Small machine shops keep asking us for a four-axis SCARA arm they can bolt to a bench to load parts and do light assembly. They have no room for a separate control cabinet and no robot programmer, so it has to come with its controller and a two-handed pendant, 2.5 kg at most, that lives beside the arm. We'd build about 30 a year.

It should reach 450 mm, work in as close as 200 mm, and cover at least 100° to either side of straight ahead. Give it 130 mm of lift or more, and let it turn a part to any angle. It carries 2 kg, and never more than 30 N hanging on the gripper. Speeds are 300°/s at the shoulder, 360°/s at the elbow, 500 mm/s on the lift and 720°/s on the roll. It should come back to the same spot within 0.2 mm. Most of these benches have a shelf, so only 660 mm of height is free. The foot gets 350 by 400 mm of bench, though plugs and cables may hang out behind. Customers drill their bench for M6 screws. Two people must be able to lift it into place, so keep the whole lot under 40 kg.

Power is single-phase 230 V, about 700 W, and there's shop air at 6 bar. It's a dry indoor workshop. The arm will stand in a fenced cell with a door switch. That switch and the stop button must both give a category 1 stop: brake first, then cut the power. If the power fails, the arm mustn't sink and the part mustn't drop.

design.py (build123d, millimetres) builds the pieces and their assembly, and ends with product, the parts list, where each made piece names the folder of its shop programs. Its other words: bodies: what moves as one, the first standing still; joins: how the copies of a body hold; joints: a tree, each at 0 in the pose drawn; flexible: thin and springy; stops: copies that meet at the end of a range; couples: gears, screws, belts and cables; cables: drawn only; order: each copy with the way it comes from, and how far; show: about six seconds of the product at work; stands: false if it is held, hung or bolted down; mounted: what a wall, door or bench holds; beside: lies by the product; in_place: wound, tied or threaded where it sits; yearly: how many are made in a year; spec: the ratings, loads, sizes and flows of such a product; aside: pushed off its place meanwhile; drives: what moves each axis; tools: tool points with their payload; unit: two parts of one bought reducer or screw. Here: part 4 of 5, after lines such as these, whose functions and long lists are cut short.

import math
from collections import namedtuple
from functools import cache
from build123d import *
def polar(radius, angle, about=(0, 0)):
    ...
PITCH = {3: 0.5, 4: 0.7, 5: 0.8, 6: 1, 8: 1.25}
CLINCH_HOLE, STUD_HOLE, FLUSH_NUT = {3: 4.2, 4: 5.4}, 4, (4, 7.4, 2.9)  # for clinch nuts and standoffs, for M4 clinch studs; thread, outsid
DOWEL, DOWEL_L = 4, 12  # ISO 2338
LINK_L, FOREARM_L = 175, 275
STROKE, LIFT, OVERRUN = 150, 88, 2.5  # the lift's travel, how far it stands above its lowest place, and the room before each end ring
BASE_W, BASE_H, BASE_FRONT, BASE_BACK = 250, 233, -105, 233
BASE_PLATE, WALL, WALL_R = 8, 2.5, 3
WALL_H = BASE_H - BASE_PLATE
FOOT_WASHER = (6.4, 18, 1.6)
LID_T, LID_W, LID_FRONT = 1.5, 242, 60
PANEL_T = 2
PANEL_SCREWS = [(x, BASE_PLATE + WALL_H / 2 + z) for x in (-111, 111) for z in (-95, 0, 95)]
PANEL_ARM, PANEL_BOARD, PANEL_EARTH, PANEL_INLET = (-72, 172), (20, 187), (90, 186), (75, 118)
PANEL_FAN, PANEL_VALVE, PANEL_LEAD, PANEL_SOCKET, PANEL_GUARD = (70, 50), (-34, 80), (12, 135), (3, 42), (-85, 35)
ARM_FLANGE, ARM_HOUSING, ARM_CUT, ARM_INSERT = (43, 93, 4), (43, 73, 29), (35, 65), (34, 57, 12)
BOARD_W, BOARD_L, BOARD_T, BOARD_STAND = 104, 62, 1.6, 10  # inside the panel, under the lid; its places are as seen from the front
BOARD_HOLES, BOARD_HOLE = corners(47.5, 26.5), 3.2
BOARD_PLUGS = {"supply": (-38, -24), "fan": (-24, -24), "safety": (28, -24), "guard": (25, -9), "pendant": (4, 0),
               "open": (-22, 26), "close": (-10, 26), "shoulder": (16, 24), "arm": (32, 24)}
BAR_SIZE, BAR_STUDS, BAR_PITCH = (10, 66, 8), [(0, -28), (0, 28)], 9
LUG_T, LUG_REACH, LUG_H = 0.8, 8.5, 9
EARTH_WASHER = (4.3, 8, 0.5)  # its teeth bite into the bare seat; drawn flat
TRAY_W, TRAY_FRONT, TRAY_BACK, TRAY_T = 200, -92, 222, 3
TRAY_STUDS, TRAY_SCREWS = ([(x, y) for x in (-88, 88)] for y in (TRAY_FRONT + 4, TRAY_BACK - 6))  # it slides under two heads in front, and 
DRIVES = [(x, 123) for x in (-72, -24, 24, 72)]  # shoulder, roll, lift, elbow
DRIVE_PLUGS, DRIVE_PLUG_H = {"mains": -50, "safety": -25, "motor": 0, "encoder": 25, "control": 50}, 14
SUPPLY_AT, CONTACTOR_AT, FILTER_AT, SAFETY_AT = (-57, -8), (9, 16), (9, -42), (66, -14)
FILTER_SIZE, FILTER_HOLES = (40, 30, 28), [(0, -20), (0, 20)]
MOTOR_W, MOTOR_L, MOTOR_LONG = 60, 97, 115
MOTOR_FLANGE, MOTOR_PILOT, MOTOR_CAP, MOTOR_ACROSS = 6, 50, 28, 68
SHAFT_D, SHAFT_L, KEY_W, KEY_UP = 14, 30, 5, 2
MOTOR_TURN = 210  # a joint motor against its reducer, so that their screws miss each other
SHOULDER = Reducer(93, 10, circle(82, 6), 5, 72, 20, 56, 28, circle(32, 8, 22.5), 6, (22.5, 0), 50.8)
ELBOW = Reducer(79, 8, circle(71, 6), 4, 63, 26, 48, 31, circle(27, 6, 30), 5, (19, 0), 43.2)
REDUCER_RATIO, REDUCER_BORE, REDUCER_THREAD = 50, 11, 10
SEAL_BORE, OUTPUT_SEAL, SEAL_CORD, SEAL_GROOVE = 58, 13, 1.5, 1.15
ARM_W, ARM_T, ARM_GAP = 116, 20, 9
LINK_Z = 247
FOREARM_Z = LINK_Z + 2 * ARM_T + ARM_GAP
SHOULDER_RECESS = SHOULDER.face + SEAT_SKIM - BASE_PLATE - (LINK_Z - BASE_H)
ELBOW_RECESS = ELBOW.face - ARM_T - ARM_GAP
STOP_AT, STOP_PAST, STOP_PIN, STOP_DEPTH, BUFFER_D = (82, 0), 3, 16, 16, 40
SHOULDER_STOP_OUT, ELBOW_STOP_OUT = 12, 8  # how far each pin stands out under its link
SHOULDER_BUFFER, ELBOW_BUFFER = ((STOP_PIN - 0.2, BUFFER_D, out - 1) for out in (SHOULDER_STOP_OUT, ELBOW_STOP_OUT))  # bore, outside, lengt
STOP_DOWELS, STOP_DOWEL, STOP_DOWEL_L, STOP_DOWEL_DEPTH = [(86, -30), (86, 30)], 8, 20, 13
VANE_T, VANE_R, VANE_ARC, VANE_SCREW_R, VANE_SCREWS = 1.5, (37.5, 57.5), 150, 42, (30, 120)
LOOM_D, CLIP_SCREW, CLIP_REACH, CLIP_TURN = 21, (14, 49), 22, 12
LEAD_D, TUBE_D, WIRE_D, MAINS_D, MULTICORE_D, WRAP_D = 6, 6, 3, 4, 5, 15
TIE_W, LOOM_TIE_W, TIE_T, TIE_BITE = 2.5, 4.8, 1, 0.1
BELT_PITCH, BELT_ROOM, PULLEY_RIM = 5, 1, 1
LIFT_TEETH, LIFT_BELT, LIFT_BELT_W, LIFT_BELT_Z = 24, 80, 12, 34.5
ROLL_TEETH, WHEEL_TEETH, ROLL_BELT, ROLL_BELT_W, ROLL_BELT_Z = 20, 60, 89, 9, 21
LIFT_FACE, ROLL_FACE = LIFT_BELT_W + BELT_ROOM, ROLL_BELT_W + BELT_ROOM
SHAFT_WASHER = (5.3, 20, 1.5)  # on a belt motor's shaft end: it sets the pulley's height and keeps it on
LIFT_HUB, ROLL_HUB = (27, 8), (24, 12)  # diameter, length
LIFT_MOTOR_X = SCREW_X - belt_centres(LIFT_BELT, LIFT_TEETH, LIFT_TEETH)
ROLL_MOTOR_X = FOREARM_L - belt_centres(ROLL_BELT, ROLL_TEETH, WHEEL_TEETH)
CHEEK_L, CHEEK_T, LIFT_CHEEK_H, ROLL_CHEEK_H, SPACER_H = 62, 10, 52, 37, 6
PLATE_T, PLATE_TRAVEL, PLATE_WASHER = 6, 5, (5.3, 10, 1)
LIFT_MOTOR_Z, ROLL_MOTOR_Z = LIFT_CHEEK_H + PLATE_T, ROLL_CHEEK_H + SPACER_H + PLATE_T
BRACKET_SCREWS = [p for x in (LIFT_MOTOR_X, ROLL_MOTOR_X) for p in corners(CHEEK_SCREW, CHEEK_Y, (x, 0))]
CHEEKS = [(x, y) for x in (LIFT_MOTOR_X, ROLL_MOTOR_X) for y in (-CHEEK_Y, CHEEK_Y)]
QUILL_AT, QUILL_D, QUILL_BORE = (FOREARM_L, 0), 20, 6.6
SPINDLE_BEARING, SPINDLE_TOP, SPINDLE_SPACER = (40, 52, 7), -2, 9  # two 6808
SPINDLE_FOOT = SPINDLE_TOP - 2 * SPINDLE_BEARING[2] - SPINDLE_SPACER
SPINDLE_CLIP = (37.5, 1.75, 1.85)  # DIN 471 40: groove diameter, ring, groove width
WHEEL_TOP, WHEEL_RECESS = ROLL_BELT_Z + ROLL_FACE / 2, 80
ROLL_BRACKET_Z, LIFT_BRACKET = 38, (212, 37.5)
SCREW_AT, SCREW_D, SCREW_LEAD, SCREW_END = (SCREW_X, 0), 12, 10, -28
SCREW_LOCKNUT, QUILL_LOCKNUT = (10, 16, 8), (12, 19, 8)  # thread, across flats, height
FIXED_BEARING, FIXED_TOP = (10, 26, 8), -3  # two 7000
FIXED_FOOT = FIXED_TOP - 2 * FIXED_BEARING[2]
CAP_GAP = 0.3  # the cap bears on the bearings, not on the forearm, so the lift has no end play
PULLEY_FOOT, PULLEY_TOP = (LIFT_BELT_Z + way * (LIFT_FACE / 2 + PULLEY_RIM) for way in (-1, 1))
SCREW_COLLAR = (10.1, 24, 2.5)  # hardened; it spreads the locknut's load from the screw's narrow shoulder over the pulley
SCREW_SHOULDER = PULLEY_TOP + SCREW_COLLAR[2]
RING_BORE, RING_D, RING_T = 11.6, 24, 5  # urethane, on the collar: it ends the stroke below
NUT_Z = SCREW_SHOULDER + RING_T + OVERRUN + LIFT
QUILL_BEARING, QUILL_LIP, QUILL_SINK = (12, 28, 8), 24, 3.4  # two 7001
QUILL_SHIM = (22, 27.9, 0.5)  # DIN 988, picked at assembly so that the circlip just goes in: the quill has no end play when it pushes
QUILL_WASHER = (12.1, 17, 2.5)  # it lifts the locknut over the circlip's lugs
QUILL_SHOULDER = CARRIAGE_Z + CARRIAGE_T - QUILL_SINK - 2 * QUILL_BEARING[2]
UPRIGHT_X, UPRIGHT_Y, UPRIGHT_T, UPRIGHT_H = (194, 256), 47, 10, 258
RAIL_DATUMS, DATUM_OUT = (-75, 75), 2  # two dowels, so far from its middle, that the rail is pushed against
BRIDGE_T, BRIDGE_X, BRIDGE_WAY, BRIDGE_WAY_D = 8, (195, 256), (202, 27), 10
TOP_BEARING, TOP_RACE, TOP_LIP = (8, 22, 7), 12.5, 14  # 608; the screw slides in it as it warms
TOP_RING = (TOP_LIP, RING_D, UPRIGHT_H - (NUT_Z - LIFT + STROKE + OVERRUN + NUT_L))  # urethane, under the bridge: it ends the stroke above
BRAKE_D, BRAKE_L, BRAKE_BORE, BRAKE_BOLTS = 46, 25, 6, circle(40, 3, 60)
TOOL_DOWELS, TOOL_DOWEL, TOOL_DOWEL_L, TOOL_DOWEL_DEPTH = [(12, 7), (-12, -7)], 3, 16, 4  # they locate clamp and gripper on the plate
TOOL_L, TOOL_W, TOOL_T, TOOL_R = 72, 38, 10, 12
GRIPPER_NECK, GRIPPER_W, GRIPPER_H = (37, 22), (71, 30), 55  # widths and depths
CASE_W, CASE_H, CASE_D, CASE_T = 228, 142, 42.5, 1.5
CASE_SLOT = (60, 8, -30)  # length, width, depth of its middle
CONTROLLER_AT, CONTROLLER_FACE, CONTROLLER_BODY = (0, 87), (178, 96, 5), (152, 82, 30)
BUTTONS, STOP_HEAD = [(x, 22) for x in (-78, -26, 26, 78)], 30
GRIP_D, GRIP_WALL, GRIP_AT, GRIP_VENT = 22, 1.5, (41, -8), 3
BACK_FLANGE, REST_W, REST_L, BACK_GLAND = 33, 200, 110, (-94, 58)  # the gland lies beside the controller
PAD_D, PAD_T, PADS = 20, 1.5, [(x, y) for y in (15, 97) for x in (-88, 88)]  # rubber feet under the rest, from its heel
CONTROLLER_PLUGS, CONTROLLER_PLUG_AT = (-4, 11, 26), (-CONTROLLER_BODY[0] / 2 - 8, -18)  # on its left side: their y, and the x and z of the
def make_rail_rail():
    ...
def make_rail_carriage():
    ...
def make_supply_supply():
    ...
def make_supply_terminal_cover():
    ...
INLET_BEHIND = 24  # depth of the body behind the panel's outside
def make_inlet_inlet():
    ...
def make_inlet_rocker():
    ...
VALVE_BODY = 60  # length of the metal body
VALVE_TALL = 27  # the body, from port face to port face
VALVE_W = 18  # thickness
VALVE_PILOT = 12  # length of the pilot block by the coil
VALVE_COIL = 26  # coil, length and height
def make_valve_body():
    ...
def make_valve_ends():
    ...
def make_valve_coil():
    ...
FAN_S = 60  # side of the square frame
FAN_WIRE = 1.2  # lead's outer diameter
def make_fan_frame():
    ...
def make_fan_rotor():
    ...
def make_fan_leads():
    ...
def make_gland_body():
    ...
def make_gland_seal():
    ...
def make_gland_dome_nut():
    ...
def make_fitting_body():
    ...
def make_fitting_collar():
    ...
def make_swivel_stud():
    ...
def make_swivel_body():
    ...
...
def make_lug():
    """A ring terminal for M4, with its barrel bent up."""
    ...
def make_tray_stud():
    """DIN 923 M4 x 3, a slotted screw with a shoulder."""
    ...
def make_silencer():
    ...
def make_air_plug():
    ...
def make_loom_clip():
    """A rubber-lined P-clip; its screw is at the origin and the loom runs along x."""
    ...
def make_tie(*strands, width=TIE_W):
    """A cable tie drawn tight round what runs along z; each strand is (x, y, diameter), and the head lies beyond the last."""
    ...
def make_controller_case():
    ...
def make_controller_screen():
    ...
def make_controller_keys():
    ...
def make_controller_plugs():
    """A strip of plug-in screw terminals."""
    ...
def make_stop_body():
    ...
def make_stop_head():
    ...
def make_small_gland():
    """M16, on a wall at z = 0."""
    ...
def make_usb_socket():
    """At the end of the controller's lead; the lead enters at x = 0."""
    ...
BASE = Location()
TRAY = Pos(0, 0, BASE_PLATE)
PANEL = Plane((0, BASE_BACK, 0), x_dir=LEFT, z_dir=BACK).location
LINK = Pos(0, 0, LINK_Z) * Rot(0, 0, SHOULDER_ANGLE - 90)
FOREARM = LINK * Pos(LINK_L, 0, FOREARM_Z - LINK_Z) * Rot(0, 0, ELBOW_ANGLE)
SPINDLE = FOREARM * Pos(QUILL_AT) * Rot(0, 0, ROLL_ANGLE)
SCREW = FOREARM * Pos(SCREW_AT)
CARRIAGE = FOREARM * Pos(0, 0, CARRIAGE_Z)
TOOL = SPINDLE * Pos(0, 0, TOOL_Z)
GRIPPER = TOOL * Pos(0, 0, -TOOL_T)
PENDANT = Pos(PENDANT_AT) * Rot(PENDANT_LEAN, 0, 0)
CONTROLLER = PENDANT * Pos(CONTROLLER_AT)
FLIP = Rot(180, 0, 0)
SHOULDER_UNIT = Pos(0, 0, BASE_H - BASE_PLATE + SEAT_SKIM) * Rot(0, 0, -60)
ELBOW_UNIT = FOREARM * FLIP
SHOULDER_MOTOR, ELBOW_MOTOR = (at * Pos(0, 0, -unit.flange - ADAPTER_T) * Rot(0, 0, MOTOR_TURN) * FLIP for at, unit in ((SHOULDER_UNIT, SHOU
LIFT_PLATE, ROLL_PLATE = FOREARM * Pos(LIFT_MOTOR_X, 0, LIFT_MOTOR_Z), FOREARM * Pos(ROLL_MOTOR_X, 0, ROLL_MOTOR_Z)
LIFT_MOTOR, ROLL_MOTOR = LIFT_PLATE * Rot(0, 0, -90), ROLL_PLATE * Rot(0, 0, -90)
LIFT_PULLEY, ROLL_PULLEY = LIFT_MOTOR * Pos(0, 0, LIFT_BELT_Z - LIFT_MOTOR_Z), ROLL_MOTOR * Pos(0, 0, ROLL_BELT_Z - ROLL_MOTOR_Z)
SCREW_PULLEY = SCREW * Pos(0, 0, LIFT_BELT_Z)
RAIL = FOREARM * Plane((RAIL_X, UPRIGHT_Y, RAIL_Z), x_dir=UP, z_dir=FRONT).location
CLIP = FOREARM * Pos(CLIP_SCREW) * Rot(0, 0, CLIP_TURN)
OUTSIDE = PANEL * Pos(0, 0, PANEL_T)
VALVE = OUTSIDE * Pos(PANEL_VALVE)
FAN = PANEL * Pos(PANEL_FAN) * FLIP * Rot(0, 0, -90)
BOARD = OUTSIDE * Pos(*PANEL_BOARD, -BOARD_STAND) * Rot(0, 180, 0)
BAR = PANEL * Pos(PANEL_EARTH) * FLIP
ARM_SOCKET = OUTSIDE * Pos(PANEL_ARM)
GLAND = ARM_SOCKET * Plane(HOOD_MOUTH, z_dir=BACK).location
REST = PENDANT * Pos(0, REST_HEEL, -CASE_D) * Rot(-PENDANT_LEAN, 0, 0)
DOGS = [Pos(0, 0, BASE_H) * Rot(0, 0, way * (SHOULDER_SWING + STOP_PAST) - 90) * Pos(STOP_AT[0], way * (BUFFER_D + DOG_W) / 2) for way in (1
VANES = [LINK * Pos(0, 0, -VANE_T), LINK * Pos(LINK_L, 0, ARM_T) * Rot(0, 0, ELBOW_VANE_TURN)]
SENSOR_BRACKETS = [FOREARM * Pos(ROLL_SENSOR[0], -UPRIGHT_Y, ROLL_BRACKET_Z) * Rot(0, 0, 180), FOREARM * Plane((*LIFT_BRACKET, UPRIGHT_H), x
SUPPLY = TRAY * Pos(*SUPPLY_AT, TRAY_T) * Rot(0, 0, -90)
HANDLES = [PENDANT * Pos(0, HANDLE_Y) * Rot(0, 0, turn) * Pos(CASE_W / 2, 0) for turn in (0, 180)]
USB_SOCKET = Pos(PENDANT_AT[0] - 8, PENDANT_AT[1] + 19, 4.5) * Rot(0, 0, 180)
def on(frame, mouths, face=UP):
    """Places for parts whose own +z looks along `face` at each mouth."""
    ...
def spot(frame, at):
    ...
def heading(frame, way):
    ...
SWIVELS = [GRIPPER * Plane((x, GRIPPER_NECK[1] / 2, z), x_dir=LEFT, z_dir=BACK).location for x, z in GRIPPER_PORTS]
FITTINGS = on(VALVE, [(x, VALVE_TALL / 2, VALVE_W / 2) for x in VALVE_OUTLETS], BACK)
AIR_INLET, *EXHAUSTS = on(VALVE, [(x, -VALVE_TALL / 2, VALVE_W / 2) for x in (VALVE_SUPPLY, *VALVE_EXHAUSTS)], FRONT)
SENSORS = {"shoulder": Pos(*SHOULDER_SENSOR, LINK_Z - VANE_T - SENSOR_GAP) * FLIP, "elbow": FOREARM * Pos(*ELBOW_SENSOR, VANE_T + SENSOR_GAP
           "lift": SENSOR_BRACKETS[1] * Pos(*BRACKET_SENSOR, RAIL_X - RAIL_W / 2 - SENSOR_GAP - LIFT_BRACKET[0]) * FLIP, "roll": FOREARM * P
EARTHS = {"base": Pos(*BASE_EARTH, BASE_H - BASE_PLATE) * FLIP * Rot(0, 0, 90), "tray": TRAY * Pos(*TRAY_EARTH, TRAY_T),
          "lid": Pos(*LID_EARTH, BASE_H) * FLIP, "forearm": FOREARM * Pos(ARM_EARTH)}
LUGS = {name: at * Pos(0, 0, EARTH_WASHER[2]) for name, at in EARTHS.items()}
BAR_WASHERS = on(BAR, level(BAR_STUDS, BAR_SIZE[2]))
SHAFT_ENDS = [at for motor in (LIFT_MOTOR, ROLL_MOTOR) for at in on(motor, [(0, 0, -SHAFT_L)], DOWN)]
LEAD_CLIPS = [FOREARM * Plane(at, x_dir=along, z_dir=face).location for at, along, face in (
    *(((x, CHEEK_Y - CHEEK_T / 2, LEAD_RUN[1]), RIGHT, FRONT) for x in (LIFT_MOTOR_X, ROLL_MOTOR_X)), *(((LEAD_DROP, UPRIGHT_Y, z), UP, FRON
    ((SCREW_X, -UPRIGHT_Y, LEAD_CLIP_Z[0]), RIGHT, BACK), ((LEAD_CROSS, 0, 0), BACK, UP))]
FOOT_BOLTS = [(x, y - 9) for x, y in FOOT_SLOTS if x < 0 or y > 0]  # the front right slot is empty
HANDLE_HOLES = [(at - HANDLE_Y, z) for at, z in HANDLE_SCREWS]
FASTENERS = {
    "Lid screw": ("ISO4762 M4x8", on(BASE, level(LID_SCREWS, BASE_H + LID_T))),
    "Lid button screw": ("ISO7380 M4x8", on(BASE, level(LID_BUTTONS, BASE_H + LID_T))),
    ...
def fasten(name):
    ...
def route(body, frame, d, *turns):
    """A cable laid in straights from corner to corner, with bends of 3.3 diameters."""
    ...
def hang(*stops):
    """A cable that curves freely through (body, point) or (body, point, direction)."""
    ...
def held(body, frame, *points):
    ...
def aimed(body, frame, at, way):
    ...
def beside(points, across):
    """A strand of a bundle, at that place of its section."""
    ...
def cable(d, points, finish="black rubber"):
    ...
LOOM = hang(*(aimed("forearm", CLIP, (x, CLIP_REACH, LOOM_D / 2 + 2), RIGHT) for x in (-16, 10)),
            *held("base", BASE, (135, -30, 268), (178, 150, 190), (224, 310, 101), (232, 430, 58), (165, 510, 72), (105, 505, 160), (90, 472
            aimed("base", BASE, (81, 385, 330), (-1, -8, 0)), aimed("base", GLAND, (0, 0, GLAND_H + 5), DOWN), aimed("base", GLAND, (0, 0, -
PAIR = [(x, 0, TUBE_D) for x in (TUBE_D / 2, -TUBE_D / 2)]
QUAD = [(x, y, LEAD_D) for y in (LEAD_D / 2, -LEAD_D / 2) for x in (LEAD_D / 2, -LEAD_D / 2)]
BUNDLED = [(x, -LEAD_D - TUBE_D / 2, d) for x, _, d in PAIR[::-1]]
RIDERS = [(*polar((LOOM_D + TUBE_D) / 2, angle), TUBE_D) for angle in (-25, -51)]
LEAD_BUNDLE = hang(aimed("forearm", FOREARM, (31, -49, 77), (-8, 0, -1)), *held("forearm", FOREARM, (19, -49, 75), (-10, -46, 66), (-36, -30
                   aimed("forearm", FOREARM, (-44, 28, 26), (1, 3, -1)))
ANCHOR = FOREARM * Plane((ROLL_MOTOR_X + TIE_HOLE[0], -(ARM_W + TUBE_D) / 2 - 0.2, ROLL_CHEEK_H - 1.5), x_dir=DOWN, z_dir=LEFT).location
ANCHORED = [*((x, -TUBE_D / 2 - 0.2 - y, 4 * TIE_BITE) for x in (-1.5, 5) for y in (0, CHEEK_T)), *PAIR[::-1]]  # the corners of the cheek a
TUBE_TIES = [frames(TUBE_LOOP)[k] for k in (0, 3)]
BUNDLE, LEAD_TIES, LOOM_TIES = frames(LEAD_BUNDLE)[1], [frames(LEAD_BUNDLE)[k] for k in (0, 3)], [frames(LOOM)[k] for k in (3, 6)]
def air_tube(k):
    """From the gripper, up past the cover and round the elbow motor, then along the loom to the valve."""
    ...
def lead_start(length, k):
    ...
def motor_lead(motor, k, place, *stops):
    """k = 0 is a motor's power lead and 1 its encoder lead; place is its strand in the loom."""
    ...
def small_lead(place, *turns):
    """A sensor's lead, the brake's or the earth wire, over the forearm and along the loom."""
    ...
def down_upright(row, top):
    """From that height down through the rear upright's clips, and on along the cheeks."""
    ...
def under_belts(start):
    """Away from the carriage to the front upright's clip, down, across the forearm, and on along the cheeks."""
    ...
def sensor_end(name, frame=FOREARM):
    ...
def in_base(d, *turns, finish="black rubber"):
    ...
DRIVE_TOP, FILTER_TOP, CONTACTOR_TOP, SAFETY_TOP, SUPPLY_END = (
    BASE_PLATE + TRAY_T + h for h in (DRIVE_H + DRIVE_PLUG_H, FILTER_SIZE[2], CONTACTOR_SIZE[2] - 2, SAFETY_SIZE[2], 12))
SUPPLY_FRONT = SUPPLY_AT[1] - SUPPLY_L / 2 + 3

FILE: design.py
def down_to(end, height):
    """The last two corners of a cable that comes down onto a terminal."""
    return (*end[:2], height), end


def back_to(end, y):
    """The last two corners of a cable that runs back into a terminal on the rear panel."""
    return (end[0], y, end[2]), end


def up_from(start, height):
    return down_to(start, height)[::-1]


def out_of(start, y):
    return back_to(start, y)[::-1]


def drive_plug(drive, plug, across=0):
    return DRIVES[drive][0] + across, DRIVES[drive][1] + DRIVE_PLUGS[plug], DRIVE_TOP


def board_plug(name, across=0):
    return tuple(spot(BOARD, (BOARD_PLUGS[name][0] + across, BOARD_PLUGS[name][1], BOARD_T)))


def arm_contact(x, y):
    return tuple(spot(ARM_SOCKET, (x, y, -ARM_INSERT[2])))


def pendant_contact(x, y):
    return tuple(spot(OUTSIDE * Pos(PANEL_SOCKET), (x, y, -SOCKET_IN)))


def inlet_tab(y):
    return tuple(spot(OUTSIDE * Pos(PANEL_INLET), (0, y, -INLET_BEHIND)))


def barrel(name, frame=BASE):
    return tuple((frame.inverse() * LUGS[name] * Pos(LUG_REACH, 0, LUG_H)).position)


def earth_wire(terminal, y, *turns):
    """Terminals are counted from the top of the bar."""
    return in_base(WIRE_D, *turns, *back_to(tuple(spot(BAR, (*BAR_TERMINALS[terminal], 1))), y), finish="green plastic")


def drive_lead(drive, k):
    """From the arm's socket to a drive's power or encoder plug."""
    start, end = arm_contact(24 - 12 * drive, 21 - 13 * k), drive_plug(drive, ("motor", "encoder")[k])
    return in_base(LEAD_D, start, *([] if drive == 3 else [(start[0], 190, start[2])]), *down_to(end, start[2]))


def fan_lead(across, finish):
    x, y, z = spot(FAN, (across, -FAN_S / 2 - 12, FAN_WIRE / 2))
    return in_base(FAN_WIRE, (x, y, z), (x + 5 + across, y, z), (x + 5 + across, y - 12, z + 15), *back_to(board_plug("fan", across), 208), finish=finish)


def valve_lead(side, plug):
    """From a coil's plug, in a bow to the small gland, and up to the board."""
    x, y, z = spot(VALVE, (side * (VALVE_BODY / 2 + VALVE_PILOT + VALVE_COIL + 4), VALVE_TALL / 2 + 14, VALVE_W / 2))
    gland, turn = spot(OUTSIDE * Pos(PANEL_LEAD), (side * MAINS_D / 2, 0)), x - side * 18
    return in_base(MAINS_D, (x, y, z), (turn, y, z), (turn, 275, z), (gland.X, 275, gland.Z), (gland.X, 196, gland.Z), *back_to(board_plug(plug), 196))


def in_pendant(d, *turns, finish):
    """Cores of the pendant cable, from its end inside the gland."""
    return cable(d, route("base", PENDANT, d, (*BACK_GLAND, CORES_Z), *turns), finish)


CORES_Z = BACK_Z + 10
# Rails:
#   230 V, 5 A (8 A slow fuse, 1.5 mm2): inlet, switch and fuse > filter > contactor > the four drives' power stages, in a chain.
#     The 24 V supply and, by two more cores of the chain, the drives' logic are fed ahead of the contactor, so the encoders keep their place through a stop.
#   24 V, 2.2 A: supply > interface board > controller 0.4 A, brake 0.3 A, safety relay 0.15 A, contactor coil 0.15 A, one valve coil 0.13 A, fan 0.08 A, torque-off inputs, relays and sensors 0.2 A.
#   Earth: inlet > bar on the rear panel > one wire each to base, tray, lid and, by the arm's connector, forearm; the motors by their power leads. The pendant has only 24 V.
# Loads:
#   Shoulder motor (2.8 A, 8.4 A peak) and encoder: drive 1, two leads inside the base.
#   Roll, lift and elbow motors (1.5 A, 4.5 A peak) and encoders: drives 2, 3 and 4, two leads each by the arm's connector and the loom; power cores 0.75 mm2.
#   What a motor gives back as it slows its axis goes into its drive's own braking resistor.
#   Brake: relay K1 of the board, which the lift drive's own brake output pulls in once it holds the load; one lead in the loom.
#   Valve: relays K2 and K3, a pulse to close or to open; with no power it stays as it is, and so does the grip. Fan: plug of the board.
#   Home sensors: plugs of the board, and on by the pendant cable to the controller's inputs; three leads in the loom, one in the base.
#   Step, direction, enable, alarm and index: controller > pendant cable > socket > one control lead to each drive. The two steel buttons go to inputs of the controller.
# Stop (category 1):
#   Each of the safety relay's two channels runs through one contact of the stop button and one of the guard's switch; a short between them or to 24 V trips it.
#   Its instant contact (RUN) halts the controller and makes the drives brake at peak torque: 0.15 s and 23 degrees from the shoulder's full speed.
#   After 0.3 s its delayed contacts (HOLD) drop the drives' torque-off inputs, the contactor and the brake. A drive with no power shorts its motor.
#   The green button resets it, through the contactor's mirror contact, so a welded contactor bars the next start.
CABLES = [
    cable(LOOM_D, LOOM), cable(WRAP_D, LEAD_BUNDLE[3:]),
    *(cable(TUBE_D, air_tube(k), "#1590d8 plastic") for k in (0, 1)),
    *(cable(LEAD_D, motor_lead(LIFT_MOTOR, k, k, *held("forearm", FOREARM, (60 + 8 * k, -41, 94 - 5 * k)), *beside(LEAD_BUNDLE, QUAD[k]))) for k in (0, 1)),
    *(cable(LEAD_D, motor_lead(ROLL_MOTOR, k, 5 - k, *held("forearm", FOREARM, (128 + 8 * k, -42, 82 - 2 * k), (90, -49, 83 - 7 * k)), *beside(LEAD_BUNDLE, QUAD[2 + k]))) for k in (0, 1)),
    *(cable(LEAD_D, motor_lead(ELBOW_MOTOR, k, 2 + k, *held("forearm", FOREARM, (-31 - 5 * k, 36 - 3 * k, 42)))) for k in (0, 1)),
    cable(WIRE_D, small_lead(0, *up_from(sensor_end("elbow"), 40), (-40, 54, 40))),
    cable(WIRE_D, small_lead(1, *under_belts(sensor_end("roll")))),
    cable(WIRE_D, small_lead(2, sensor_end("lift"), *((196.5, LIFT_BRACKET[1], z) for z in (sensor_end("lift")[2], 215)), *down_upright(1, 185))),
    cable(WIRE_D, small_lead(3, *level([polar(BRAKE_D / 2, 80, SCREW_AT), (226, 48), (BRIDGE_WAY[0], 48), BRIDGE_WAY], BRIDGE_TOP + 16), (*BRIDGE_WAY, UPRIGHT_H - 6), *down_upright(0, 205))),
    cable(WIRE_D, small_lead(4, *up_from(barrel("forearm", FOREARM), 54), (-30, 40, 50)), "green plastic"),

    *(in_base(LEAD_D, *up_from(tuple(spot(SHOULDER_MOTOR, lead_start(MOTOR_LONG, k))), 188 + 7 * k), *down_to(drive_plug(0, plug), 188 + 7 * k)) for k, plug in enumerate(("motor", "encoder"))),
    *(drive_lead(drive, k) for drive in (1, 2, 3) for k in (0, 1)),
    in_base(MULTICORE_D, *out_of(arm_contact(0, -12), 198), (40, 186, 208), *back_to(board_plug("arm"), 195)),
    in_base(WIRE_D, *up_from(sensor_end("shoulder", BASE), 196), (56, -50, 196), (56, 70, 211), *back_to(board_plug("shoulder"), 150)),
    in_base(MAINS_D, *out_of(inlet_tab(0), 196), (-108, 196, 118), (-108, -52, 118), *down_to((-2, -52, FILTER_TOP), 118), finish="brown plastic"),
    in_base(MAINS_D, *up_from((18, -33, FILTER_TOP), 76), *down_to((18, -1, CONTACTOR_TOP), 76), finish="brown plastic"),
    in_base(MAINS_D, *up_from((22, -50, FILTER_TOP), 62), (-85, -85, 62), (-85, -85, SUPPLY_END), (-85, SUPPLY_FRONT, SUPPLY_END), finish="brown plastic"),
    in_base(MAINS_D, *up_from((18, 33, CONTACTOR_TOP), 76), (50, 38, 76), (50, 38, 175), *down_to(drive_plug(3, "mains", 6), 175), finish="brown plastic"),
    *(in_base(d, *up_from(drive_plug(k + 1, plug, -6), DRIVE_TOP + 14), *down_to(drive_plug(k, plug, 6), DRIVE_TOP + 14), finish=finish)
      for d, plug, finish in ((MAINS_D, "mains", "brown plastic"), (MAINS_D, "safety", "yellow plastic")) for k in range(3)),
    in_base(MAINS_D, *up_from((74, 8, SAFETY_TOP), 184), *down_to(drive_plug(3, "safety", 6), 184), finish="yellow plastic"),
    in_base(MULTICORE_D, *up_from((64, 20, SAFETY_TOP), 204), (2, 80, 204), *back_to(board_plug("safety"), 190), finish="yellow plastic"),
    in_base(WIRE_D, *up_from((66, -48, SAFETY_TOP), 125), (48, -72, 125), (40, -60, 76), *down_to((27, -1, CONTACTOR_TOP), 76), finish="red plastic"),

    in_base(WIRE_D, (-57, SUPPLY_FRONT, SUPPLY_END), (-57, -75, SUPPLY_END), (-57, -75, 100), (-100, -30, 140), (-100, 195, 163), *back_to(board_plug("supply"), 195), finish="red plastic"),
    *(fan_lead(across, finish) for across, finish in ((-0.6, "red plastic"), (0.6, "black plastic"))),
    valve_lead(-1, "close"), valve_lead(1, "open"),
    *(in_base(MAINS_D, *out_of(pendant_contact(4.5 * (1.5 - k), -3), 200), (DRIVES[k][0] + 8, 200, 110), (DRIVES[k][0] + 8, 200, 170), *down_to(drive_plug(k, "control", 8), 170), finish="grey plastic") for k in range(4)),
    in_base(LEAD_D, *out_of(pendant_contact(0, 6), 194), *back_to(board_plug("pendant"), 194), finish="grey plastic"),
    in_base(MAINS_D, *out_of(tuple(spot(OUTSIDE, (*PANEL_GUARD, -GUARD_IN))), 204), (5, 204, 110), *back_to(board_plug("guard"), 204), finish="yellow plastic"),
    earth_wire(0, 208, *up_from(barrel("base"), 204)),
    earth_wire(1, 190, *up_from(barrel("lid"), 205)),
    earth_wire(2, 186, *out_of(arm_contact(0, 26), 200), (20, 180, 200)),
    earth_wire(3, 192, *up_from(barrel("tray"), 80), (-50, 192, 150)),
    earth_wire(4, 200, *out_of(inlet_tab(-16), 200)),

    cable(9, hang(aimed("base", PENDANT, (*BACK_GLAND, CORES_Z), DOWN), aimed("base", PENDANT, (*BACK_GLAND, BACK_Z - 24), DOWN), aimed("base", BASE, (-365, 110, 4.5), (1, 2, 0)),
                  aimed("base", BASE, (-300, 280, 4.5), (1, 3, 0)), aimed("base", BASE, (-220, 362, 4.5), RIGHT), aimed("base", BASE, (-90, 362, 4.5), RIGHT),
                  aimed("base", OUTSIDE, (*PANEL_SOCKET, PLUG_L + 5), DOWN), aimed("base", OUTSIDE, (*PANEL_SOCKET, PLUG_L), DOWN))),
    *(in_pendant(WIRE_D, (*BACK_GLAND, CONTROLLER_PLUG_AT[1]), (-100, CONTROLLER_AT[1] + y, CONTROLLER_PLUG_AT[1]), (CONTROLLER_PLUG_AT[0], CONTROLLER_AT[1] + y, CONTROLLER_PLUG_AT[1]), finish="grey plastic")
      for y in CONTROLLER_PLUGS),
    in_pendant(WIRE_D, (*BACK_GLAND, -20), (-102, BUTTONS[0][1], -28), (BUTTONS[0][0] - 10, BUTTONS[0][1], -28), finish="yellow plastic"),
    *(in_pendant(2, (*BACK_GLAND, -24), (-78, y + 3, -24), (-50, y, -36), (BUTTONS[1][0] + tab[0], BUTTONS[1][1], -36), finish="green plastic") for y, tab in zip((36, 40), BUTTON_TABS[::2])),
    *(cable(2, route("base", PENDANT, 2, (x, y, -37), (0.8 * x, 62, -37.5), (0.8 * x, 62, -CONTROLLER_BODY[2])), "red plastic") for x, y in BUTTONS[2:]),
    cable(4, hang(aimed("base", PENDANT, (52, CONTROLLER_AT[1] - CONTROLLER_BODY[1] / 2, -26), FRONT), aimed("base", PENDANT, (46, 12, -29), (-1, -1, 0)),
                  aimed("base", PENDANT, (18, 0.75, CASE_SLOT[2]), (-2, -1, 0)), aimed("base", USB_SOCKET, (0, 0, 0), RIGHT))),
]


if __name__ == "__main__":
    side_wall, plate, upright, dowel, dog, vane = make_side_wall(), make_motor_plate(), make_upright(), make_pin(DOWEL, DOWEL_L), make_stop_dog(), make_home_vane()
    lift_cheek, roll_cheek, sensor, sensor_bracket, seal, clinch_nut = make_lift_cheek(), make_roll_cheek(), make_sensor(), make_sensor_bracket(), make_seal(SEAL_BORE), make_clinch_nut()
    stop_dowel, tool_dowel, earth_stud, bar_stud = make_pin(STOP_DOWEL, STOP_DOWEL_L), make_pin(TOOL_DOWEL, TOOL_DOWEL_L), make_pin(STUD_HOLE, 10), make_pin(STUD_HOLE, 16)
    earth_washer, plate_washer, shaft_washer, flush_nut, pad = ring(*EARTH_WASHER), ring(*PLATE_WASHER), ring(*SHAFT_WASHER), ring(*FLUSH_NUT), make_pad()
    motor_seal, output_seal, lug, tray_stud, lead_clip = make_seal(MOTOR_PILOT), make_seal(OUTPUT_SEAL), make_lug(), make_tray_stud(), make_lead_clip()
    motor, rotor, box_screw_set = make_motor_case(MOTOR_L), make_motor_rotor(MOTOR_L), make_motor_box_screws(MOTOR_L)
    drive, plugs, fitting, collar, silencer = make_drive(), make_drive_plugs(), make_fitting_body(), make_fitting_collar(), make_silencer()
    swivel_stud, swivel_body, swivel_collar, jaw = make_swivel_stud(), make_swivel_body(), make_swivel_collar(), make_gripper_jaw()
    tube_tie, lead_tie, loom_tie = make_tie(*PAIR[::-1]), make_tie(*QUAD[::-1]), make_tie((0, 0, LOOM_D), *RIDERS, width=LOOM_TIE_W)
    button_body, button, button_nut, bracket, grip = make_button_body(), make_button_button(), hexagon(BUTTON_BARREL, BUTTON_NUT, 3), make_handle_bracket(), make_grip()
    foot_bolt, fan_screw, small_gland, small_gland_nut = make_foot_bolt(), make_fan_screw(), make_small_gland(), hexagon(16, 19, 2.8)
    washer, standoff, spacer, stroke_ring = ring(*FOOT_WASHER), ring(3, CLINCH_HOLE[3], BOARD_STAND), ring(5.3, 10, SPACER_H), ring(RING_BORE, RING_D, RING_T)
    (spindle_outer, spindle_inner), (fixed_outer, fixed_inner), (quill_outer, quill_inner) = ((make_outer_ring(*b), make_inner_ring(*b)) for b in (SPINDLE_BEARING, FIXED_BEARING, QUILL_BEARING))
    spindle_bearings = on(SPINDLE, [(0, 0, z) for z in (SPINDLE_TOP - SPINDLE_BEARING[2], SPINDLE_FOOT)])
    fixed_bearings = on(SCREW, [(0, 0, FIXED_TOP - k * FIXED_BEARING[2]) for k in (1, 2)])
    quill_bearings = on(SPINDLE, [(0, 0, QUILL_SHOULDER + k * QUILL_BEARING[2]) for k in (0, 1)])
    top_bearing = SCREW * Pos(0, 0, BRIDGE_TOP - TOP_BEARING[2])
    small_motors, drives, buttons = (ELBOW_MOTOR, LIFT_MOTOR, ROLL_MOTOR), [TRAY * Pos(*at, TRAY_T) for at in DRIVES], [PENDANT * Pos(at) for at in BUTTONS]

    assembly = Compound(children=[
        BASE * make_foot_plate(),  # Foot plate-1
        Pos(0, 0, BASE_PLATE) * make_front_wall(),  # Front wall-1
        *[Pos(0, 0, BASE_PLATE + WALL_H / 2) * Rot(0, turn, 0) * side_wall for turn in (0, 180)],  # Side wall
        Pos(0, 0, BASE_H - BASE_PLATE) * make_top_plate(),  # Top plate-1
        *[at * dog for at in DOGS],  # Stop dog
        Pos(0, 0, BASE_H) * make_lid(),  # Lid-1
        *[EARTHS[name] * Pos(0, 0, -sheet) * earth_stud for name, sheet in (("tray", TRAY_T), ("lid", LID_T))],  # Earth stud
        *[at * lug for at in LUGS.values()],  # Earth lug
        *[at * earth_washer for at in (*EARTHS.values(), *BAR_WASHERS)],  # Earth washer
        *[at * washer for at in on(BASE, level(FOOT_BOLTS, BASE_PLATE))],  # Foot washer
        *[at * foot_bolt for at in on(BASE, level(FOOT_BOLTS, BASE_PLATE + FOOT_WASHER[2]))],  # Foot bolt
        *[at * clinch_nut for at in on(PANEL, level(PANEL_SCREWS, -WALL), DOWN)],  # Wall nut
        PANEL * make_rear_panel(),  # Rear panel-1
        *[at * bar_stud for at in on(BAR, level(BAR_STUDS, -PANEL_T))],  # Bar stud
        BAR * make_earth_bar(),  # Earth bar-1
        *[at * standoff for at in on(BOARD, level(BOARD_HOLES, -BOARD_STAND))],  # Board standoff
        BOARD * make_interface_board(),  # Interface board-1
        ARM_SOCKET * make_arm_socket(),  # Arm socket-1
        ARM_SOCKET * make_arm_lever(),  # Arm socket lever-1
        ARM_SOCKET * make_arm_hood(),  # Arm plug-1
        GLAND * make_gland_body(),  # Loom gland-1
        GLAND * make_gland_seal(),  # Loom gland seal-1
        GLAND * make_gland_dome_nut(),  # Loom gland dome-1
        OUTSIDE * Pos(PANEL_GUARD) * make_guard_socket(),  # Guard socket-1
        OUTSIDE * Pos(PANEL_INLET) * make_inlet_inlet(),  # Mains inlet-1
        OUTSIDE * Pos(PANEL_INLET) * make_inlet_rocker(),  # Mains rocker-1
        OUTSIDE * Pos(PANEL_SOCKET) * make_pendant_socket(),  # Pendant socket-1
        PANEL * Pos(*PANEL_SOCKET, -4) * hexagon(SOCKET_D, 30, 4),  # Socket nut-1
        OUTSIDE * Pos(PANEL_SOCKET) * make_pendant_plug(),  # Pendant plug-1
        FAN * make_fan_frame(),  # Fan frame-1
        FAN * make_fan_rotor(),  # Fan rotor-1
        FAN * make_fan_leads(),  # Fan leads-1
        *[at * fan_screw for at in on(OUTSIDE, level(FAN_SCREWS, 0))],  # Fan screw
        VALVE * make_valve_body(),  # Valve-1
        VALVE * make_valve_ends(),  # Valve ends-1
        VALVE * make_valve_coil(),  # Valve coil-1
        *[at * fitting for at in FITTINGS],  # Valve fitting
        *[at * collar for at in FITTINGS],  # Fitting collar
        AIR_INLET * make_air_plug(),  # Air plug-1
        *[at * silencer for at in EXHAUSTS],  # Silencer
        TRAY * make_tray(),  # Tray-1
        *[TRAY * Pos(at) * tray_stud for at in TRAY_STUDS],  # Tray stud
        *[at * flush_nut for at in on(TRAY, level(TRAY_NUTS, TRAY_T), DOWN)],  # Unit nut
        *[at * drive for at in drives],  # Servo drive
        *[at * plugs for at in drives],  # Drive plugs
        SUPPLY * make_supply_supply(),  # Power supply-1
        SUPPLY * make_supply_terminal_cover(),  # Supply terminal cover-1
        TRAY * Pos(*CONTACTOR_AT, TRAY_T) * make_contactor(),  # Contactor-1
        TRAY * Pos(*FILTER_AT, TRAY_T) * lugged_box(FILTER_SIZE, FILTER_HOLES),  # Mains filter-1
        TRAY * Pos(*SAFETY_AT, TRAY_T) * make_safety_relay(),  # Safety relay-1

        SHOULDER_UNIT * make_reducer_housing(SHOULDER),  # Shoulder reducer-1
        LINK * Pos(0, 0, SHOULDER_RECESS - SHOULDER.face) * make_reducer_output(SHOULDER),  # Shoulder flexspline-1
        SHOULDER_UNIT * Rot(0, 0, MOTOR_TURN) * make_wave_generator(SHOULDER),  # Shoulder wave generator-1
        SHOULDER_UNIT * Pos(0, 0, -SHOULDER.flange) * make_shoulder_adapter(),  # Shoulder adapter-1
        SHOULDER_MOTOR * make_motor_case(MOTOR_LONG),  # Shoulder motor-1
        SHOULDER_MOTOR * make_motor_rotor(MOTOR_LONG),  # Shoulder rotor-1
        LINK * make_link(),  # Link-1
        LINK * Pos(*STOP_AT, -SHOULDER_STOP_OUT) * make_pin(STOP_PIN, STOP_DEPTH + SHOULDER_STOP_OUT),  # Shoulder stop pin-1
        LINK * Pos(*STOP_AT, -SHOULDER_BUFFER[2]) * ring(*SHOULDER_BUFFER),  # Shoulder buffer-1
        LINK * Pos(0, 0, ARM_T) * make_stop_block(),  # Stop block-1
        *[at * stop_dowel for at in on(LINK, level(STOP_DOWELS, ARM_T - STOP_DOWEL_DEPTH))],  # Stop dowel
        *[at * vane for at in VANES],  # Home vane
        *[at * dowel for at in on(LINK, level([SHOULDER.dowel], SHOULDER_RECESS - DOWEL_L / 2) + level(ELBOW_DOWEL, ARM_T - ELBOW_RECESS - DOWEL_L / 2))],  # Link dowel
        ELBOW_UNIT * make_reducer_housing(ELBOW),  # Elbow reducer-1
        LINK * Pos(LINK_L, 0, FOREARM_Z - LINK_Z) * FLIP * make_reducer_output(ELBOW),  # Elbow flexspline-1
        ELBOW_UNIT * Rot(0, 0, MOTOR_TURN) * make_wave_generator(ELBOW),  # Elbow wave generator-1
        ELBOW_UNIT * Pos(0, 0, -ELBOW.flange) * make_elbow_adapter(),  # Elbow adapter-1
        *[at * Pos(0, 0, SEAL_GROOVE / 2 - unit.flange) * seal for at, unit in ((SHOULDER_UNIT, SHOULDER), (ELBOW_UNIT, ELBOW))],  # O-ring
        *[at * Pos(0, 0, -SEAL_GROOVE / 2) * motor_seal for at in (SHOULDER_MOTOR, ELBOW_MOTOR)],  # Motor O-ring
        *[LINK * Pos(at) * output_seal for at in ((0, 0, SHOULDER_RECESS + SEAL_GROOVE / 2), (LINK_L, 0, ARM_T - ELBOW_RECESS - SEAL_GROOVE / 2))],  # Output O-ring
        *[at * sensor for at in SENSORS.values()],  # Home sensor

        FOREARM * make_forearm(),  # Forearm-1
        FOREARM * Pos(*STOP_AT, -ARM_T - ELBOW_STOP_OUT) * make_pin(STOP_PIN, STOP_DEPTH + ELBOW_STOP_OUT),  # Elbow stop pin-1
        FOREARM * Pos(*STOP_AT, -ARM_T - ELBOW_BUFFER[2]) * ring(*ELBOW_BUFFER),  # Elbow buffer-1
        *[at * motor for at in small_motors],  # Motor
        *[at * rotor for at in small_motors],  # Rotor
        *[at * box_screw_set for at in small_motors],  # Lead box screws
        *[at * dowel for at in on(FOREARM, level(CHEEKS + UPRIGHT_DOWELS, -DOWEL_L / 2))],  # Forearm dowel
        *[FOREARM * Pos(at) * lift_cheek for at in CHEEKS[:2]],  # Lift cheek
        *[FOREARM * Pos(at) * roll_cheek for at in CHEEKS[2:]],  # Roll cheek
        *[at * spacer for at in on(FOREARM, level(BRACKET_SCREWS[4:], ROLL_CHEEK_H))],  # Plate spacer
        *[at * plate for at in (LIFT_PLATE, ROLL_PLATE)],  # Motor plate
        *[at * plate_washer for frame in (LIFT_PLATE, ROLL_PLATE) for at in on(frame, level(PLATE_SLOTS, 0))],  # Plate washer
        LIFT_PULLEY * make_motor_pulley(LIFT_TEETH, 180 / LIFT_TEETH, LIFT_FACE, LIFT_HUB, LIFT_MOTOR_Z - SHAFT_L - LIFT_BELT_Z),  # Lift pulley-1
        ROLL_PULLEY * make_motor_pulley(ROLL_TEETH, 0, ROLL_FACE, ROLL_HUB, ROLL_MOTOR_Z - SHAFT_L - ROLL_BELT_Z),  # Roll pulley-1
        *[at * shaft_washer for at in SHAFT_ENDS],  # Shaft washer
        SCREW_PULLEY * make_screw_pulley(),  # Screw pulley-1
        FOREARM * Pos(LIFT_MOTOR_X, 0, LIFT_BELT_Z) * make_belt(LIFT_DRIVE, LIFT_BELT_W),  # Lift belt-1
        FOREARM * Pos(ROLL_MOTOR_X, 0, ROLL_BELT_Z) * make_belt(ROLL_DRIVE, ROLL_BELT_W),  # Roll belt-1
        *[at * lead_clip for at in LEAD_CLIPS],  # Lead clip
        CLIP * make_loom_clip(),  # Loom clip-1

        FOREARM * Pos(QUILL_AT) * make_spindle_housing(),  # Spindle housing-1
        *[at * spindle_outer for at in spindle_bearings],  # Spindle bearing outer
        *[at * spindle_inner for at in spindle_bearings],  # Spindle bearing inner
        SPINDLE * Pos(0, 0, SPINDLE_FOOT + SPINDLE_BEARING[2]) * make_spindle_spacer(),  # Spindle spacer-1
        SPINDLE * make_spline_sleeve(),  # Spline sleeve-1
        SPINDLE * Pos(0, 0, SPINDLE_FOOT - SPINDLE_CLIP[1]) * make_circlip(SPINDLE_CLIP[0], 45, SPINDLE_CLIP[1]),  # Sleeve circlip-1
        SPINDLE * make_roll_wheel(),  # Roll wheel-1
        SPINDLE * Pos(0, 0, WHEEL_TOP - VANE_T) * make_roll_vane(),  # Roll vane-1
        SPINDLE * Pos(0, 0, WHEEL_TOP) * make_spline_nut(),  # Spline nut-1
        SPINDLE * make_quill(),  # Quill-1

        *[at * fixed_outer for at in fixed_bearings],  # Screw bearing outer
        *[at * fixed_inner for at in fixed_bearings],  # Screw bearing inner
        SCREW * Pos(0, 0, -ARM_T - CAP_GAP) * make_bearing_cap(),  # Bearing cap-1
        SCREW * Pos(0, 0, FIXED_TOP) * make_screw_spacer(),  # Screw spacer-1
        SCREW * make_ball_screw(),  # Ball screw-1
        SCREW * make_screw_key(),  # Screw key-1
        SCREW * Pos(0, 0, PULLEY_TOP) * ring(*SCREW_COLLAR),  # Screw collar-1
        SCREW * Pos(0, 0, NUT_Z) * make_ball_nut(),  # Ball nut-1
        SCREW * Pos(0, 0, SCREW_SHOULDER) * stroke_ring,  # Stroke ring-1
        SCREW * Pos(0, 0, UPRIGHT_H - TOP_RING[2]) * ring(*TOP_RING),  # Top ring-1
        SCREW * Pos(0, 0, FIXED_FOOT) * FLIP * hexagon(*SCREW_LOCKNUT),  # Screw locknut-1
        SPINDLE * Pos(0, 0, QUILL_CLIP_Z) * ring(*QUILL_WASHER),  # Quill washer-1
        SPINDLE * Pos(0, 0, QUILL_NUT_Z) * hexagon(*QUILL_LOCKNUT),  # Quill locknut-1
        CARRIAGE * make_carriage(),  # Carriage-1
        *[at * quill_outer for at in quill_bearings],  # Quill bearing outer
        *[at * quill_inner for at in quill_bearings],  # Quill bearing inner
        FOREARM * Pos(*QUILL_AT, QUILL_CLIP_Z) * ring(*QUILL_SHIM),  # Quill shim-1
        FOREARM * Pos(*QUILL_AT, QUILL_CLIP_Z + QUILL_SHIM[2]) * make_qclip_ring(),  # Carriage circlip-1
        *[FOREARM * Pos(0, y, 0) * Rot(90, 0, 0) * upright for y in UPRIGHT_MIDDLES],  # Upright
        *[at * dowel for at in on(FOREARM, [(x, UPRIGHT_Y - DATUM_OUT, z) for x, z in RAIL_DOWELS], BACK)],  # Rail dowel
        RAIL * make_rail_rail(),  # Rail-1
        RAIL * Pos(LIFT - STROKE / 2, 0, 0) * make_rail_carriage(),  # Rail block-1
        *[at * sensor_bracket for at in SENSOR_BRACKETS],  # Sensor bracket
        *[at * dowel for at in on(FOREARM, level(UPRIGHT_DOWELS, UPRIGHT_H - DOWEL_L / 2))],  # Bridge dowel
        FOREARM * Pos(0, 0, UPRIGHT_H) * make_bridge(),  # Bridge-1
        FOREARM * Pos(*BRIDGE_WAY, BRIDGE_TOP) * make_cable_bush(),  # Cable bush-1
        top_bearing * ring(TOP_RACE + 0.55, *TOP_BEARING[1:]),  # Top bearing outer-1
        top_bearing * ring(TOP_BEARING[0], TOP_RACE, TOP_BEARING[2]),  # Top bearing inner-1
        SCREW * Pos(0, 0, BRIDGE_TOP) * make_brake_body(),  # Brake-1
        SCREW * Pos(0, 0, BRIDGE_TOP) * make_brake_disc(),  # Brake disc-1
        FOREARM * make_cover(),  # Cover-1

        TOOL * make_tool_clamp(),  # Tool clamp-1
        TOOL * make_tool_plate(),  # Tool plate-1
        *[at * tool_dowel for at in on(TOOL, level(TOOL_DOWELS, -(TOOL_T + TOOL_DOWEL_L) / 2))],  # Tool dowel
        GRIPPER * make_gripper_body(),  # Gripper-1
        GRIPPER * make_gripper_guide(),  # Gripper guide-1
        *[GRIPPER * Pos(0, 0, -GRIPPER_H) * Rot(0, 0, turn) * jaw for turn in (0, 180)],  # Gripper jaw
        *[at * swivel_stud for at in SWIVELS],  # Swivel stud
        *[at * Pos(0, 0, -0.1) * swivel_body for at in SWIVELS],  # Swivel body
        *[at * Pos(-1.1, 0, -0.1) * swivel_collar for at in SWIVELS],  # Swivel collar
        *[at * tube_tie for at in TUBE_TIES],  # Tube tie
        ANCHOR * make_tie(*ANCHORED),  # Anchor tie-1
        BUNDLE * make_tie(*QUAD, *BUNDLED),  # Bundle tie-1
        *[at * lead_tie for at in LEAD_TIES],  # Lead tie
        *[at * loom_tie for at in LOOM_TIES],  # Loom tie

        PENDANT * make_pendant_case(),  # Pendant case-1
        PENDANT * make_pendant_back(),  # Pendant back-1
        *[at * pad for at in on(REST, level(PADS, 0))],  # Rubber foot
        *[at * clinch_nut for side in HANDLES for at in on(side, [(-2 * CASE_T, y, z) for y, z in HANDLE_HOLES], LEFT)],  # Handle nut
        *[at * bracket for at in HANDLES],  # Handle bracket
        *[at * Pos(GRIP_AT[0], GRIP_L / 2, GRIP_AT[1]) * Rot(90, 0, 0) * grip for at in HANDLES],  # Grip
        CONTROLLER * make_controller_case(),  # Controller-1
        CONTROLLER * make_controller_screen(),  # Controller screen-1
        CONTROLLER * make_controller_keys(),  # Controller keys-1
        CONTROLLER * make_controller_plugs(),  # Controller plugs-1
        buttons[0] * make_stop_body(),  # Stop button-1
        buttons[0] * make_stop_head(),  # Stop head-1
        buttons[1] * button_body,  # Start button-1
        buttons[1] * button,  # Start lens-1
        *[at * button_body for at in buttons[2:]],  # Push button
        *[at * button for at in buttons[2:]],  # Push cap
        *[at * Pos(0, 0, -CASE_T - 3) * button_nut for at in buttons],  # Button nut
        *[at * small_gland for at in (PENDANT * Pos(*BACK_GLAND, BACK_Z) * FLIP, OUTSIDE * Pos(PANEL_LEAD))],  # Small gland
        *[at * small_gland_nut for at in (PENDANT * Pos(*BACK_GLAND, -CASE_D), *on(PANEL, level([PANEL_LEAD, PANEL_GUARD], 0), DOWN))],  # Small gland nut
        USB_SOCKET * make_usb_socket(),  # USB socket-1

        *fasten("Lid screw"),  # Lid screw
        *fasten("Lid button screw"),  # Lid button screw
        *fasten("Panel screw"),  # Panel screw
        *fasten("Inlet screw"),  # Inlet screw
        *fasten("Valve screw"),  # Valve screw
        *fasten("Panel nut"),  # Panel nut
        *fasten("Arm socket screw"),  # Arm socket screw
        *fasten("Arm socket nut"),  # Arm socket nut
        *fasten("Earth screw"),  # Earth screw
        *fasten("Earth nut"),  # Earth nut
        *fasten("Tray screw"),  # Tray screw
        *fasten("Unit screw"),  # Unit screw
        *fasten("Supply screw"),  # Supply screw
        *fasten("Board screw"),  # Board screw
        *fasten("Shoulder motor screw"),  # Shoulder motor screw

        *fasten("Shoulder shaft screw"),  # Shoulder shaft screw
        *fasten("Shoulder flange screw"),  # Shoulder flange screw
        *fasten("Shoulder output screw"),  # Shoulder output screw
        *fasten("Vane screw"),  # Vane screw
        *fasten("Stop block screw"),  # Stop block screw
        *fasten("Shoulder sensor nut"),  # Shoulder sensor nut
        *fasten("Elbow motor screw"),  # Elbow motor screw
        *fasten("Elbow shaft screw"),  # Elbow shaft screw
        *fasten("Elbow flange screw"),  # Elbow flange screw
        *fasten("Elbow output screw"),  # Elbow output screw
        *fasten("Elbow sensor nut"),  # Elbow sensor nut
        *fasten("Clip screw"),  # Clip screw
        *fasten("Lift motor screw"),  # Lift motor screw
        *fasten("Roll motor screw"),  # Roll motor screw
        *fasten("Lift bracket screw"),  # Lift bracket screw
        *fasten("Roll bracket screw"),  # Roll bracket screw
        *fasten("Lift set screw"),  # Lift set screw
        *fasten("Roll set screw"),  # Roll set screw
        *fasten("Pulley screw"),  # Pulley screw
        *fasten("Housing screw"),  # Housing screw
        *fasten("Spline screw"),  # Spline screw
        *fasten("Cap screw"),  # Cap screw
        *fasten("Ball nut screw"),  # Ball nut screw
        *fasten("Block screw"),  # Block screw
        *fasten("Rail screw"),  # Rail screw
        *fasten("Sensor bracket screw"),  # Sensor bracket screw
        *fasten("Bracket sensor nut"),  # Bracket sensor nut
        *fasten("Upright screw"),  # Upright screw
        *fasten("Bridge screw"),  # Bridge screw
        *fasten("Brake screw"),  # Brake screw
        *fasten("Cover screw"),  # Cover screw
        *fasten("Clamp set screw"),  # Clamp set screw
        *fasten("End screw"),  # End screw
        *fasten("Gripper screw"),  # Gripper screw
        *fasten("Controller nut"),  # Controller nut
        *fasten("Handle screw"),  # Handle screw
    ])


def copies(name, *numbers):
    """Names of copies; of a fastener, all of them unless numbers are given."""
    return [f"{name}-{k}" for k in numbers or range(1, len(FASTENERS[name][1]) + 1 if name in FASTENERS else 2)]


def every(*names):
    """Each name is a piece, or (piece, its copies' numbers)."""
    return [copy for name in names for copy in (copies(name) if isinstance(name, str) else copies(*name))]


def put(way, travel, *names, **more):
    return {"put": every(*names), "from": [round(v, 4) for v in way], "travel": travel, **more}


def tighten(name, *numbers, travel=None, **more):
    """A step for screws or nuts that go in along one line."""
    standard, places = FASTENERS[name]
    length = 12 if standard in NUTS else int(standard.rpartition("x")[2]) + 8
    return put(heading(places[numbers[0] - 1 if numbers else 0], UP), travel or length, (name, *numbers), **more)


def group(name, way, travel, *steps, start=()):
    """Built aside, and then put in as one; `start` lists short moves that take it off its place before the long one."""
    way_in = {"path": [*map(list, start), [round(v * travel, 2) for v in way]]} if start else {"from": [round(v, 4) for v in way], "travel": travel}
    return [{"group": name, "steps": list(steps)}, {"put": ["@" + name], **way_in}]


def first(*names):
    return {"put": every(*names)}


def earth_point(k, way, fastener, number):
    return put(way, 12, ("Earth washer", k)), put(way, 12, ("Earth lug", k)), tighten(fastener, number)


def sensor_on_bracket(k, way, sensor):
    """The bracket is screwed on first, while the driver has room."""
    return (put(way, 15, ("Sensor bracket", k)), tighten("Sensor bracket screw", 2 * k - 1, 2 * k), put(heading(SENSOR_BRACKETS[k - 1], DOWN), 30, ("Home sensor", sensor)),
            tighten("Bracket sensor nut", 2 * k - 1, travel=20), tighten("Bracket sensor nut", 2 * k, travel=20))


def threads(male, d, pitch, mouths, way, depth):
    return [{"male": male, "d": d, "pitch": pitch, "from": list(at), "to": list(Vector(at) + Vector(way) * depth)} for at in mouths]


def made(name, material, finish):
    return {name: {"folder": name.lower().replace(" ", "_"), "material": material, "finish": finish}}


def unit(name, *parts):
    """A bought unit; each part is (piece, material, finish, grams) or that and its threads."""
    return {piece: {"bought": name, "material": material, "finish": finish, "grams": grams, **({"threads": rest[0]} if rest else {})} for piece, material, finish, grams, *rest in parts}


def reducer(joint, size, name, grams):
    return unit(name, (f"{joint} reducer", "alloy steel", "blackened steel", grams[0]), (f"{joint} wave generator", "bearing steel", "bright steel", grams[2]),
                (f"{joint} flexspline", "alloy steel", "blackened steel", grams[1], threads(False, size.stud, PITCH[size.stud], level(size.studs, size.face), DOWN, REDUCER_THREAD)))


def bearing(piece, name, grams):
    return unit(name, (f"{piece} bearing outer", "bearing steel", "ground steel", grams / 2), (f"{piece} bearing inner", "bearing steel", "ground steel", grams / 2))


def motor_pulley(piece, name, face, hub, grams):
    return unit(name, (piece, "aluminium 6061", "aluminium", grams, threads(False, 4, 0.7, [(0, -hub[0] / 2, face / 2 + PULLEY_RIM + hub[1] / 2)], BACK, (hub[0] - SHAFT_D) / 2)))


def hinge(name, on_body, moves, frame, swing=None, drawn=0):
    return {"name": name, "type": "hinge", "on": on_body, "moves": moves, "at": list(frame.position), "axis": list(UP), **({"range": [-swing - drawn, swing - drawn]} if swing else {})}


ORANGE, STEEL, SHEET, ALUMINIUM, ORIGIN = "#e8500a paint", "mild steel S235", "steel DC01", "aluminium 6061-T6", [(0, 0, 0)]
CONTROLS = {"stop button": "Stop head-1", "start button": "Start lens-1", "run button": "Push cap-1", "pause button": "Push cap-2"}
LIFT_ENDS = [-LIFT - OVERRUN, STROKE - LIFT + OVERRUN]
SHAFT_THREAD = threads(False, 5, 0.8, [(0, 0, -SHAFT_L)], UP, 12)
BARREL_THREAD = threads(True, BUTTON_BARREL, 1, ORIGIN, DOWN, BUTTON_THREAD_L)
ARM_Y, TOOL_X, TOOL_Y, FACE = heading(FOREARM, BACK), heading(TOOL, RIGHT), heading(TOOL, BACK), heading(PENDANT, UP)

product = {
    "name": "MaxArm 450 SCARA robot with pendant",
    "yearly": 30,
    "pieces": {
        **made("Foot plate", STEEL, ORANGE), **made("Front wall", STEEL, ORANGE), **made("Side wall", STEEL, ORANGE), **made("Top plate", STEEL, ORANGE),
        **made("Lid", SHEET, ORANGE), **made("Rear panel", SHEET, ORANGE), **made("Tray", "aluminium 5052-H32", "aluminium"), **made("Interface board", "FR4", "green"),
        **made("Shoulder adapter", ALUMINIUM, "aluminium"), **made("Elbow adapter", ALUMINIUM, "aluminium"), **made("Link", ALUMINIUM, "aluminium"), **made("Forearm", ALUMINIUM, "aluminium"),
        **made("Lift cheek", ALUMINIUM, "aluminium"), **made("Roll cheek", ALUMINIUM, "aluminium"), **made("Motor plate", ALUMINIUM, "aluminium"),
        **made("Spindle housing", ALUMINIUM, "aluminium"), **made("Spindle spacer", ALUMINIUM, "aluminium"), **made("Spline sleeve", "steel C45", "blackened steel"),
        **made("Bearing cap", ALUMINIUM, "aluminium"), **made("Screw spacer", "stainless steel 303", "stainless steel"), **made("Carriage", ALUMINIUM, "aluminium"),
        **made("Upright", ALUMINIUM, "aluminium"), **made("Bridge", ALUMINIUM, "aluminium"), **made("Sensor bracket", "aluminium 5052-H32", "aluminium"),
        **made("Cover", "PA12", "white plastic"), **made("Tool clamp", ALUMINIUM, "aluminium"), **made("Tool plate", ALUMINIUM, "aluminium"),
        **made("Pendant case", SHEET, ORANGE), **made("Pendant back", SHEET, ORANGE), **made("Handle bracket", SHEET, ORANGE), **made("Grip", STEEL, ORANGE),
        **made("Stop dog", STEEL, ORANGE), **made("Stop block", STEEL, "blackened steel"), **made("Home vane", SHEET, "zinc steel"), **made("Roll vane", SHEET, "zinc steel"),
        **{name: {"bought": standard, "finish": "stainless steel"} for name, (standard, _) in FASTENERS.items()},
        **{name: {"bought": "CLINCH M4"} for name in ("Wall nut", "Handle nut")},
        **unit("flush self-clinching nut M4, stainless, for a 7.4 hole in 3 mm sheet", ("Unit nut", "stainless steel 303", "stainless steel", 0.7, threads(False, 4, 0.7, ORIGIN, UP, FLUSH_NUT[2]))),
        **{name: {"bought": f"ISO2338 {DOWEL}x{DOWEL_L}"} for name in ("Link dowel", "Forearm dowel", "Bridge dowel", "Rail dowel")},
        "Tool dowel": {"bought": f"ISO2338 {TOOL_DOWEL}x{TOOL_DOWEL_L}"},
        "Earth stud": {"bought": "STUD M4x10"},
        "Bar stud": {"bought": "STUD M4x16"},
        "Plate washer": {"bought": "ISO7089 M5", "finish": "stainless steel"},
        "Rubber foot": {"bought": f"FOOT {PAD_D}x{PAD_T}"},
        "Fan screw": {"bought": "TAPPING 5.5x9.5"},
        **unit("hardened dowel pin 16 m6 x 28, steel, ISO 8734", ("Shoulder stop pin", "bearing steel", "ground steel", 44)),
        **unit("hardened dowel pin 16 m6 x 24, steel, ISO 8734", ("Elbow stop pin", "bearing steel", "ground steel", 38)),
        **unit("hardened dowel pin 8 m6 x 20, steel, ISO 8734", ("Stop dowel", "bearing steel", "ground steel", 7.8)),
        "Board standoff": {"bought": f"STANDOFF M3x{BOARD_STAND}"},
        **{name: {"bought": f"ORING {bore}x{SEAL_CORD}", "material": "rubber NBR"} for name, bore in (("O-ring", SEAL_BORE), ("Motor O-ring", MOTOR_PILOT), ("Output O-ring", OUTPUT_SEAL))},
        **unit("AC servo motor 400 W, 230 V, 60 mm frame, 1.27 N m, 3000 rpm, with 17-bit encoder and shaft oil seal", ("Shoulder motor", "aluminium", "black paint", 950), ("Shoulder rotor", "steel", "bright steel", 300, SHAFT_THREAD)),
        **unit("AC servo motor 200 W, 230 V, 60 mm frame, 0.64 N m, 3000 rpm, with 17-bit encoder and shaft oil seal", ("Motor", "aluminium", "black paint", 700), ("Rotor", "steel", "bright steel", 200, SHAFT_THREAD),
               ("Lead box screws", "steel", "zinc steel", 1.2)),
        **reducer("Shoulder", SHOULDER, "strain wave reducer, housed unit 20, 50 to 1, 25 N m, with Oldham input hub, crossed roller bearing and lip seal", (560, 300, 120)),
        **reducer("Elbow", ELBOW, "strain wave reducer, housed unit 17, 50 to 1, 16 N m, with Oldham input hub, crossed roller bearing and lip seal", (390, 200, 90)),
        **bearing("Spindle", "sealed deep groove ball bearing 6808-2RS, 40 x 52 x 7", 32), **bearing("Screw", "angular contact bearing 7000, 10 x 26 x 8", 19),
        **bearing("Quill", "angular contact bearing 7001, 12 x 28 x 8", 21),
        **{f"Top bearing {side}": {"bought": "BEARING 608"} for side in ("outer", "inner")},
        **motor_pulley("Lift pulley", "timing pulley HTD 5M, 24 teeth, 12 mm belt, bore 14, keyway, counterbored", LIFT_FACE, LIFT_HUB, 42),
        **motor_pulley("Roll pulley", "timing pulley HTD 5M, 20 teeth, 9 mm belt, bore 14, keyway, counterbored", ROLL_FACE, ROLL_HUB, 25),
        **unit("timing pulley HTD 5M, 24 teeth, 12 mm belt, no hub, bore 10, keyway", ("Screw pulley", "aluminium 6061", "aluminium", 37)),
        **unit("timing pulley HTD 5M, 60 teeth, 9 mm belt, webbed, bore 32, four holes on 40", ("Roll wheel", "aluminium 6061", "aluminium", 94)),
        **{f"{axis} belt": {"bought": f"timing belt round-tooth 5 mm, {width} wide, endless, {teeth * BELT_PITCH} long, {teeth} teeth", "material": "rubber", "finish": "black rubber", "grams": grams, "flexible": True}
           for axis, teeth, width, grams in (("Lift", LIFT_BELT, LIFT_BELT_W, 17), ("Roll", ROLL_BELT, ROLL_BELT_W, 14))},
        **unit("wide washer 5.3 x 20 x 1.5, stainless", ("Shaft washer", "stainless steel 304", "stainless steel", 3.4)),
        **unit("parallel key DIN 6885 A 3 x 3 x 12", ("Screw key", "steel C45", "bright steel", 0.8)),
        **unit("hardened washer 10 x 24 x 2.5, ground", ("Screw collar", "bearing steel", "ground steel", 7.3)),
        **unit("hardened spacer ring 12 x 17 x 2.5, ground", ("Quill washer", "bearing steel", "ground steel", 2.2)),
        **unit("shim ring DIN 988 22 x 28 x 0.5, made up to 0.4 to 1.0 in steps of 0.05 to suit", ("Quill shim", "spring steel", "bright steel", 0.9)),
        **unit("ball screw and nut 12 x 10, thread 213 long, ends machined and keyed, 6.3 kN", ("Ball screw", "bearing steel", "bright steel", 225, threads(True, 10, 1, [(0, 0, SCREW_END)], UP, FIXED_FOOT - SCREW_END + 1)),
               ("Ball nut", "bearing steel", "ground steel", 160)),
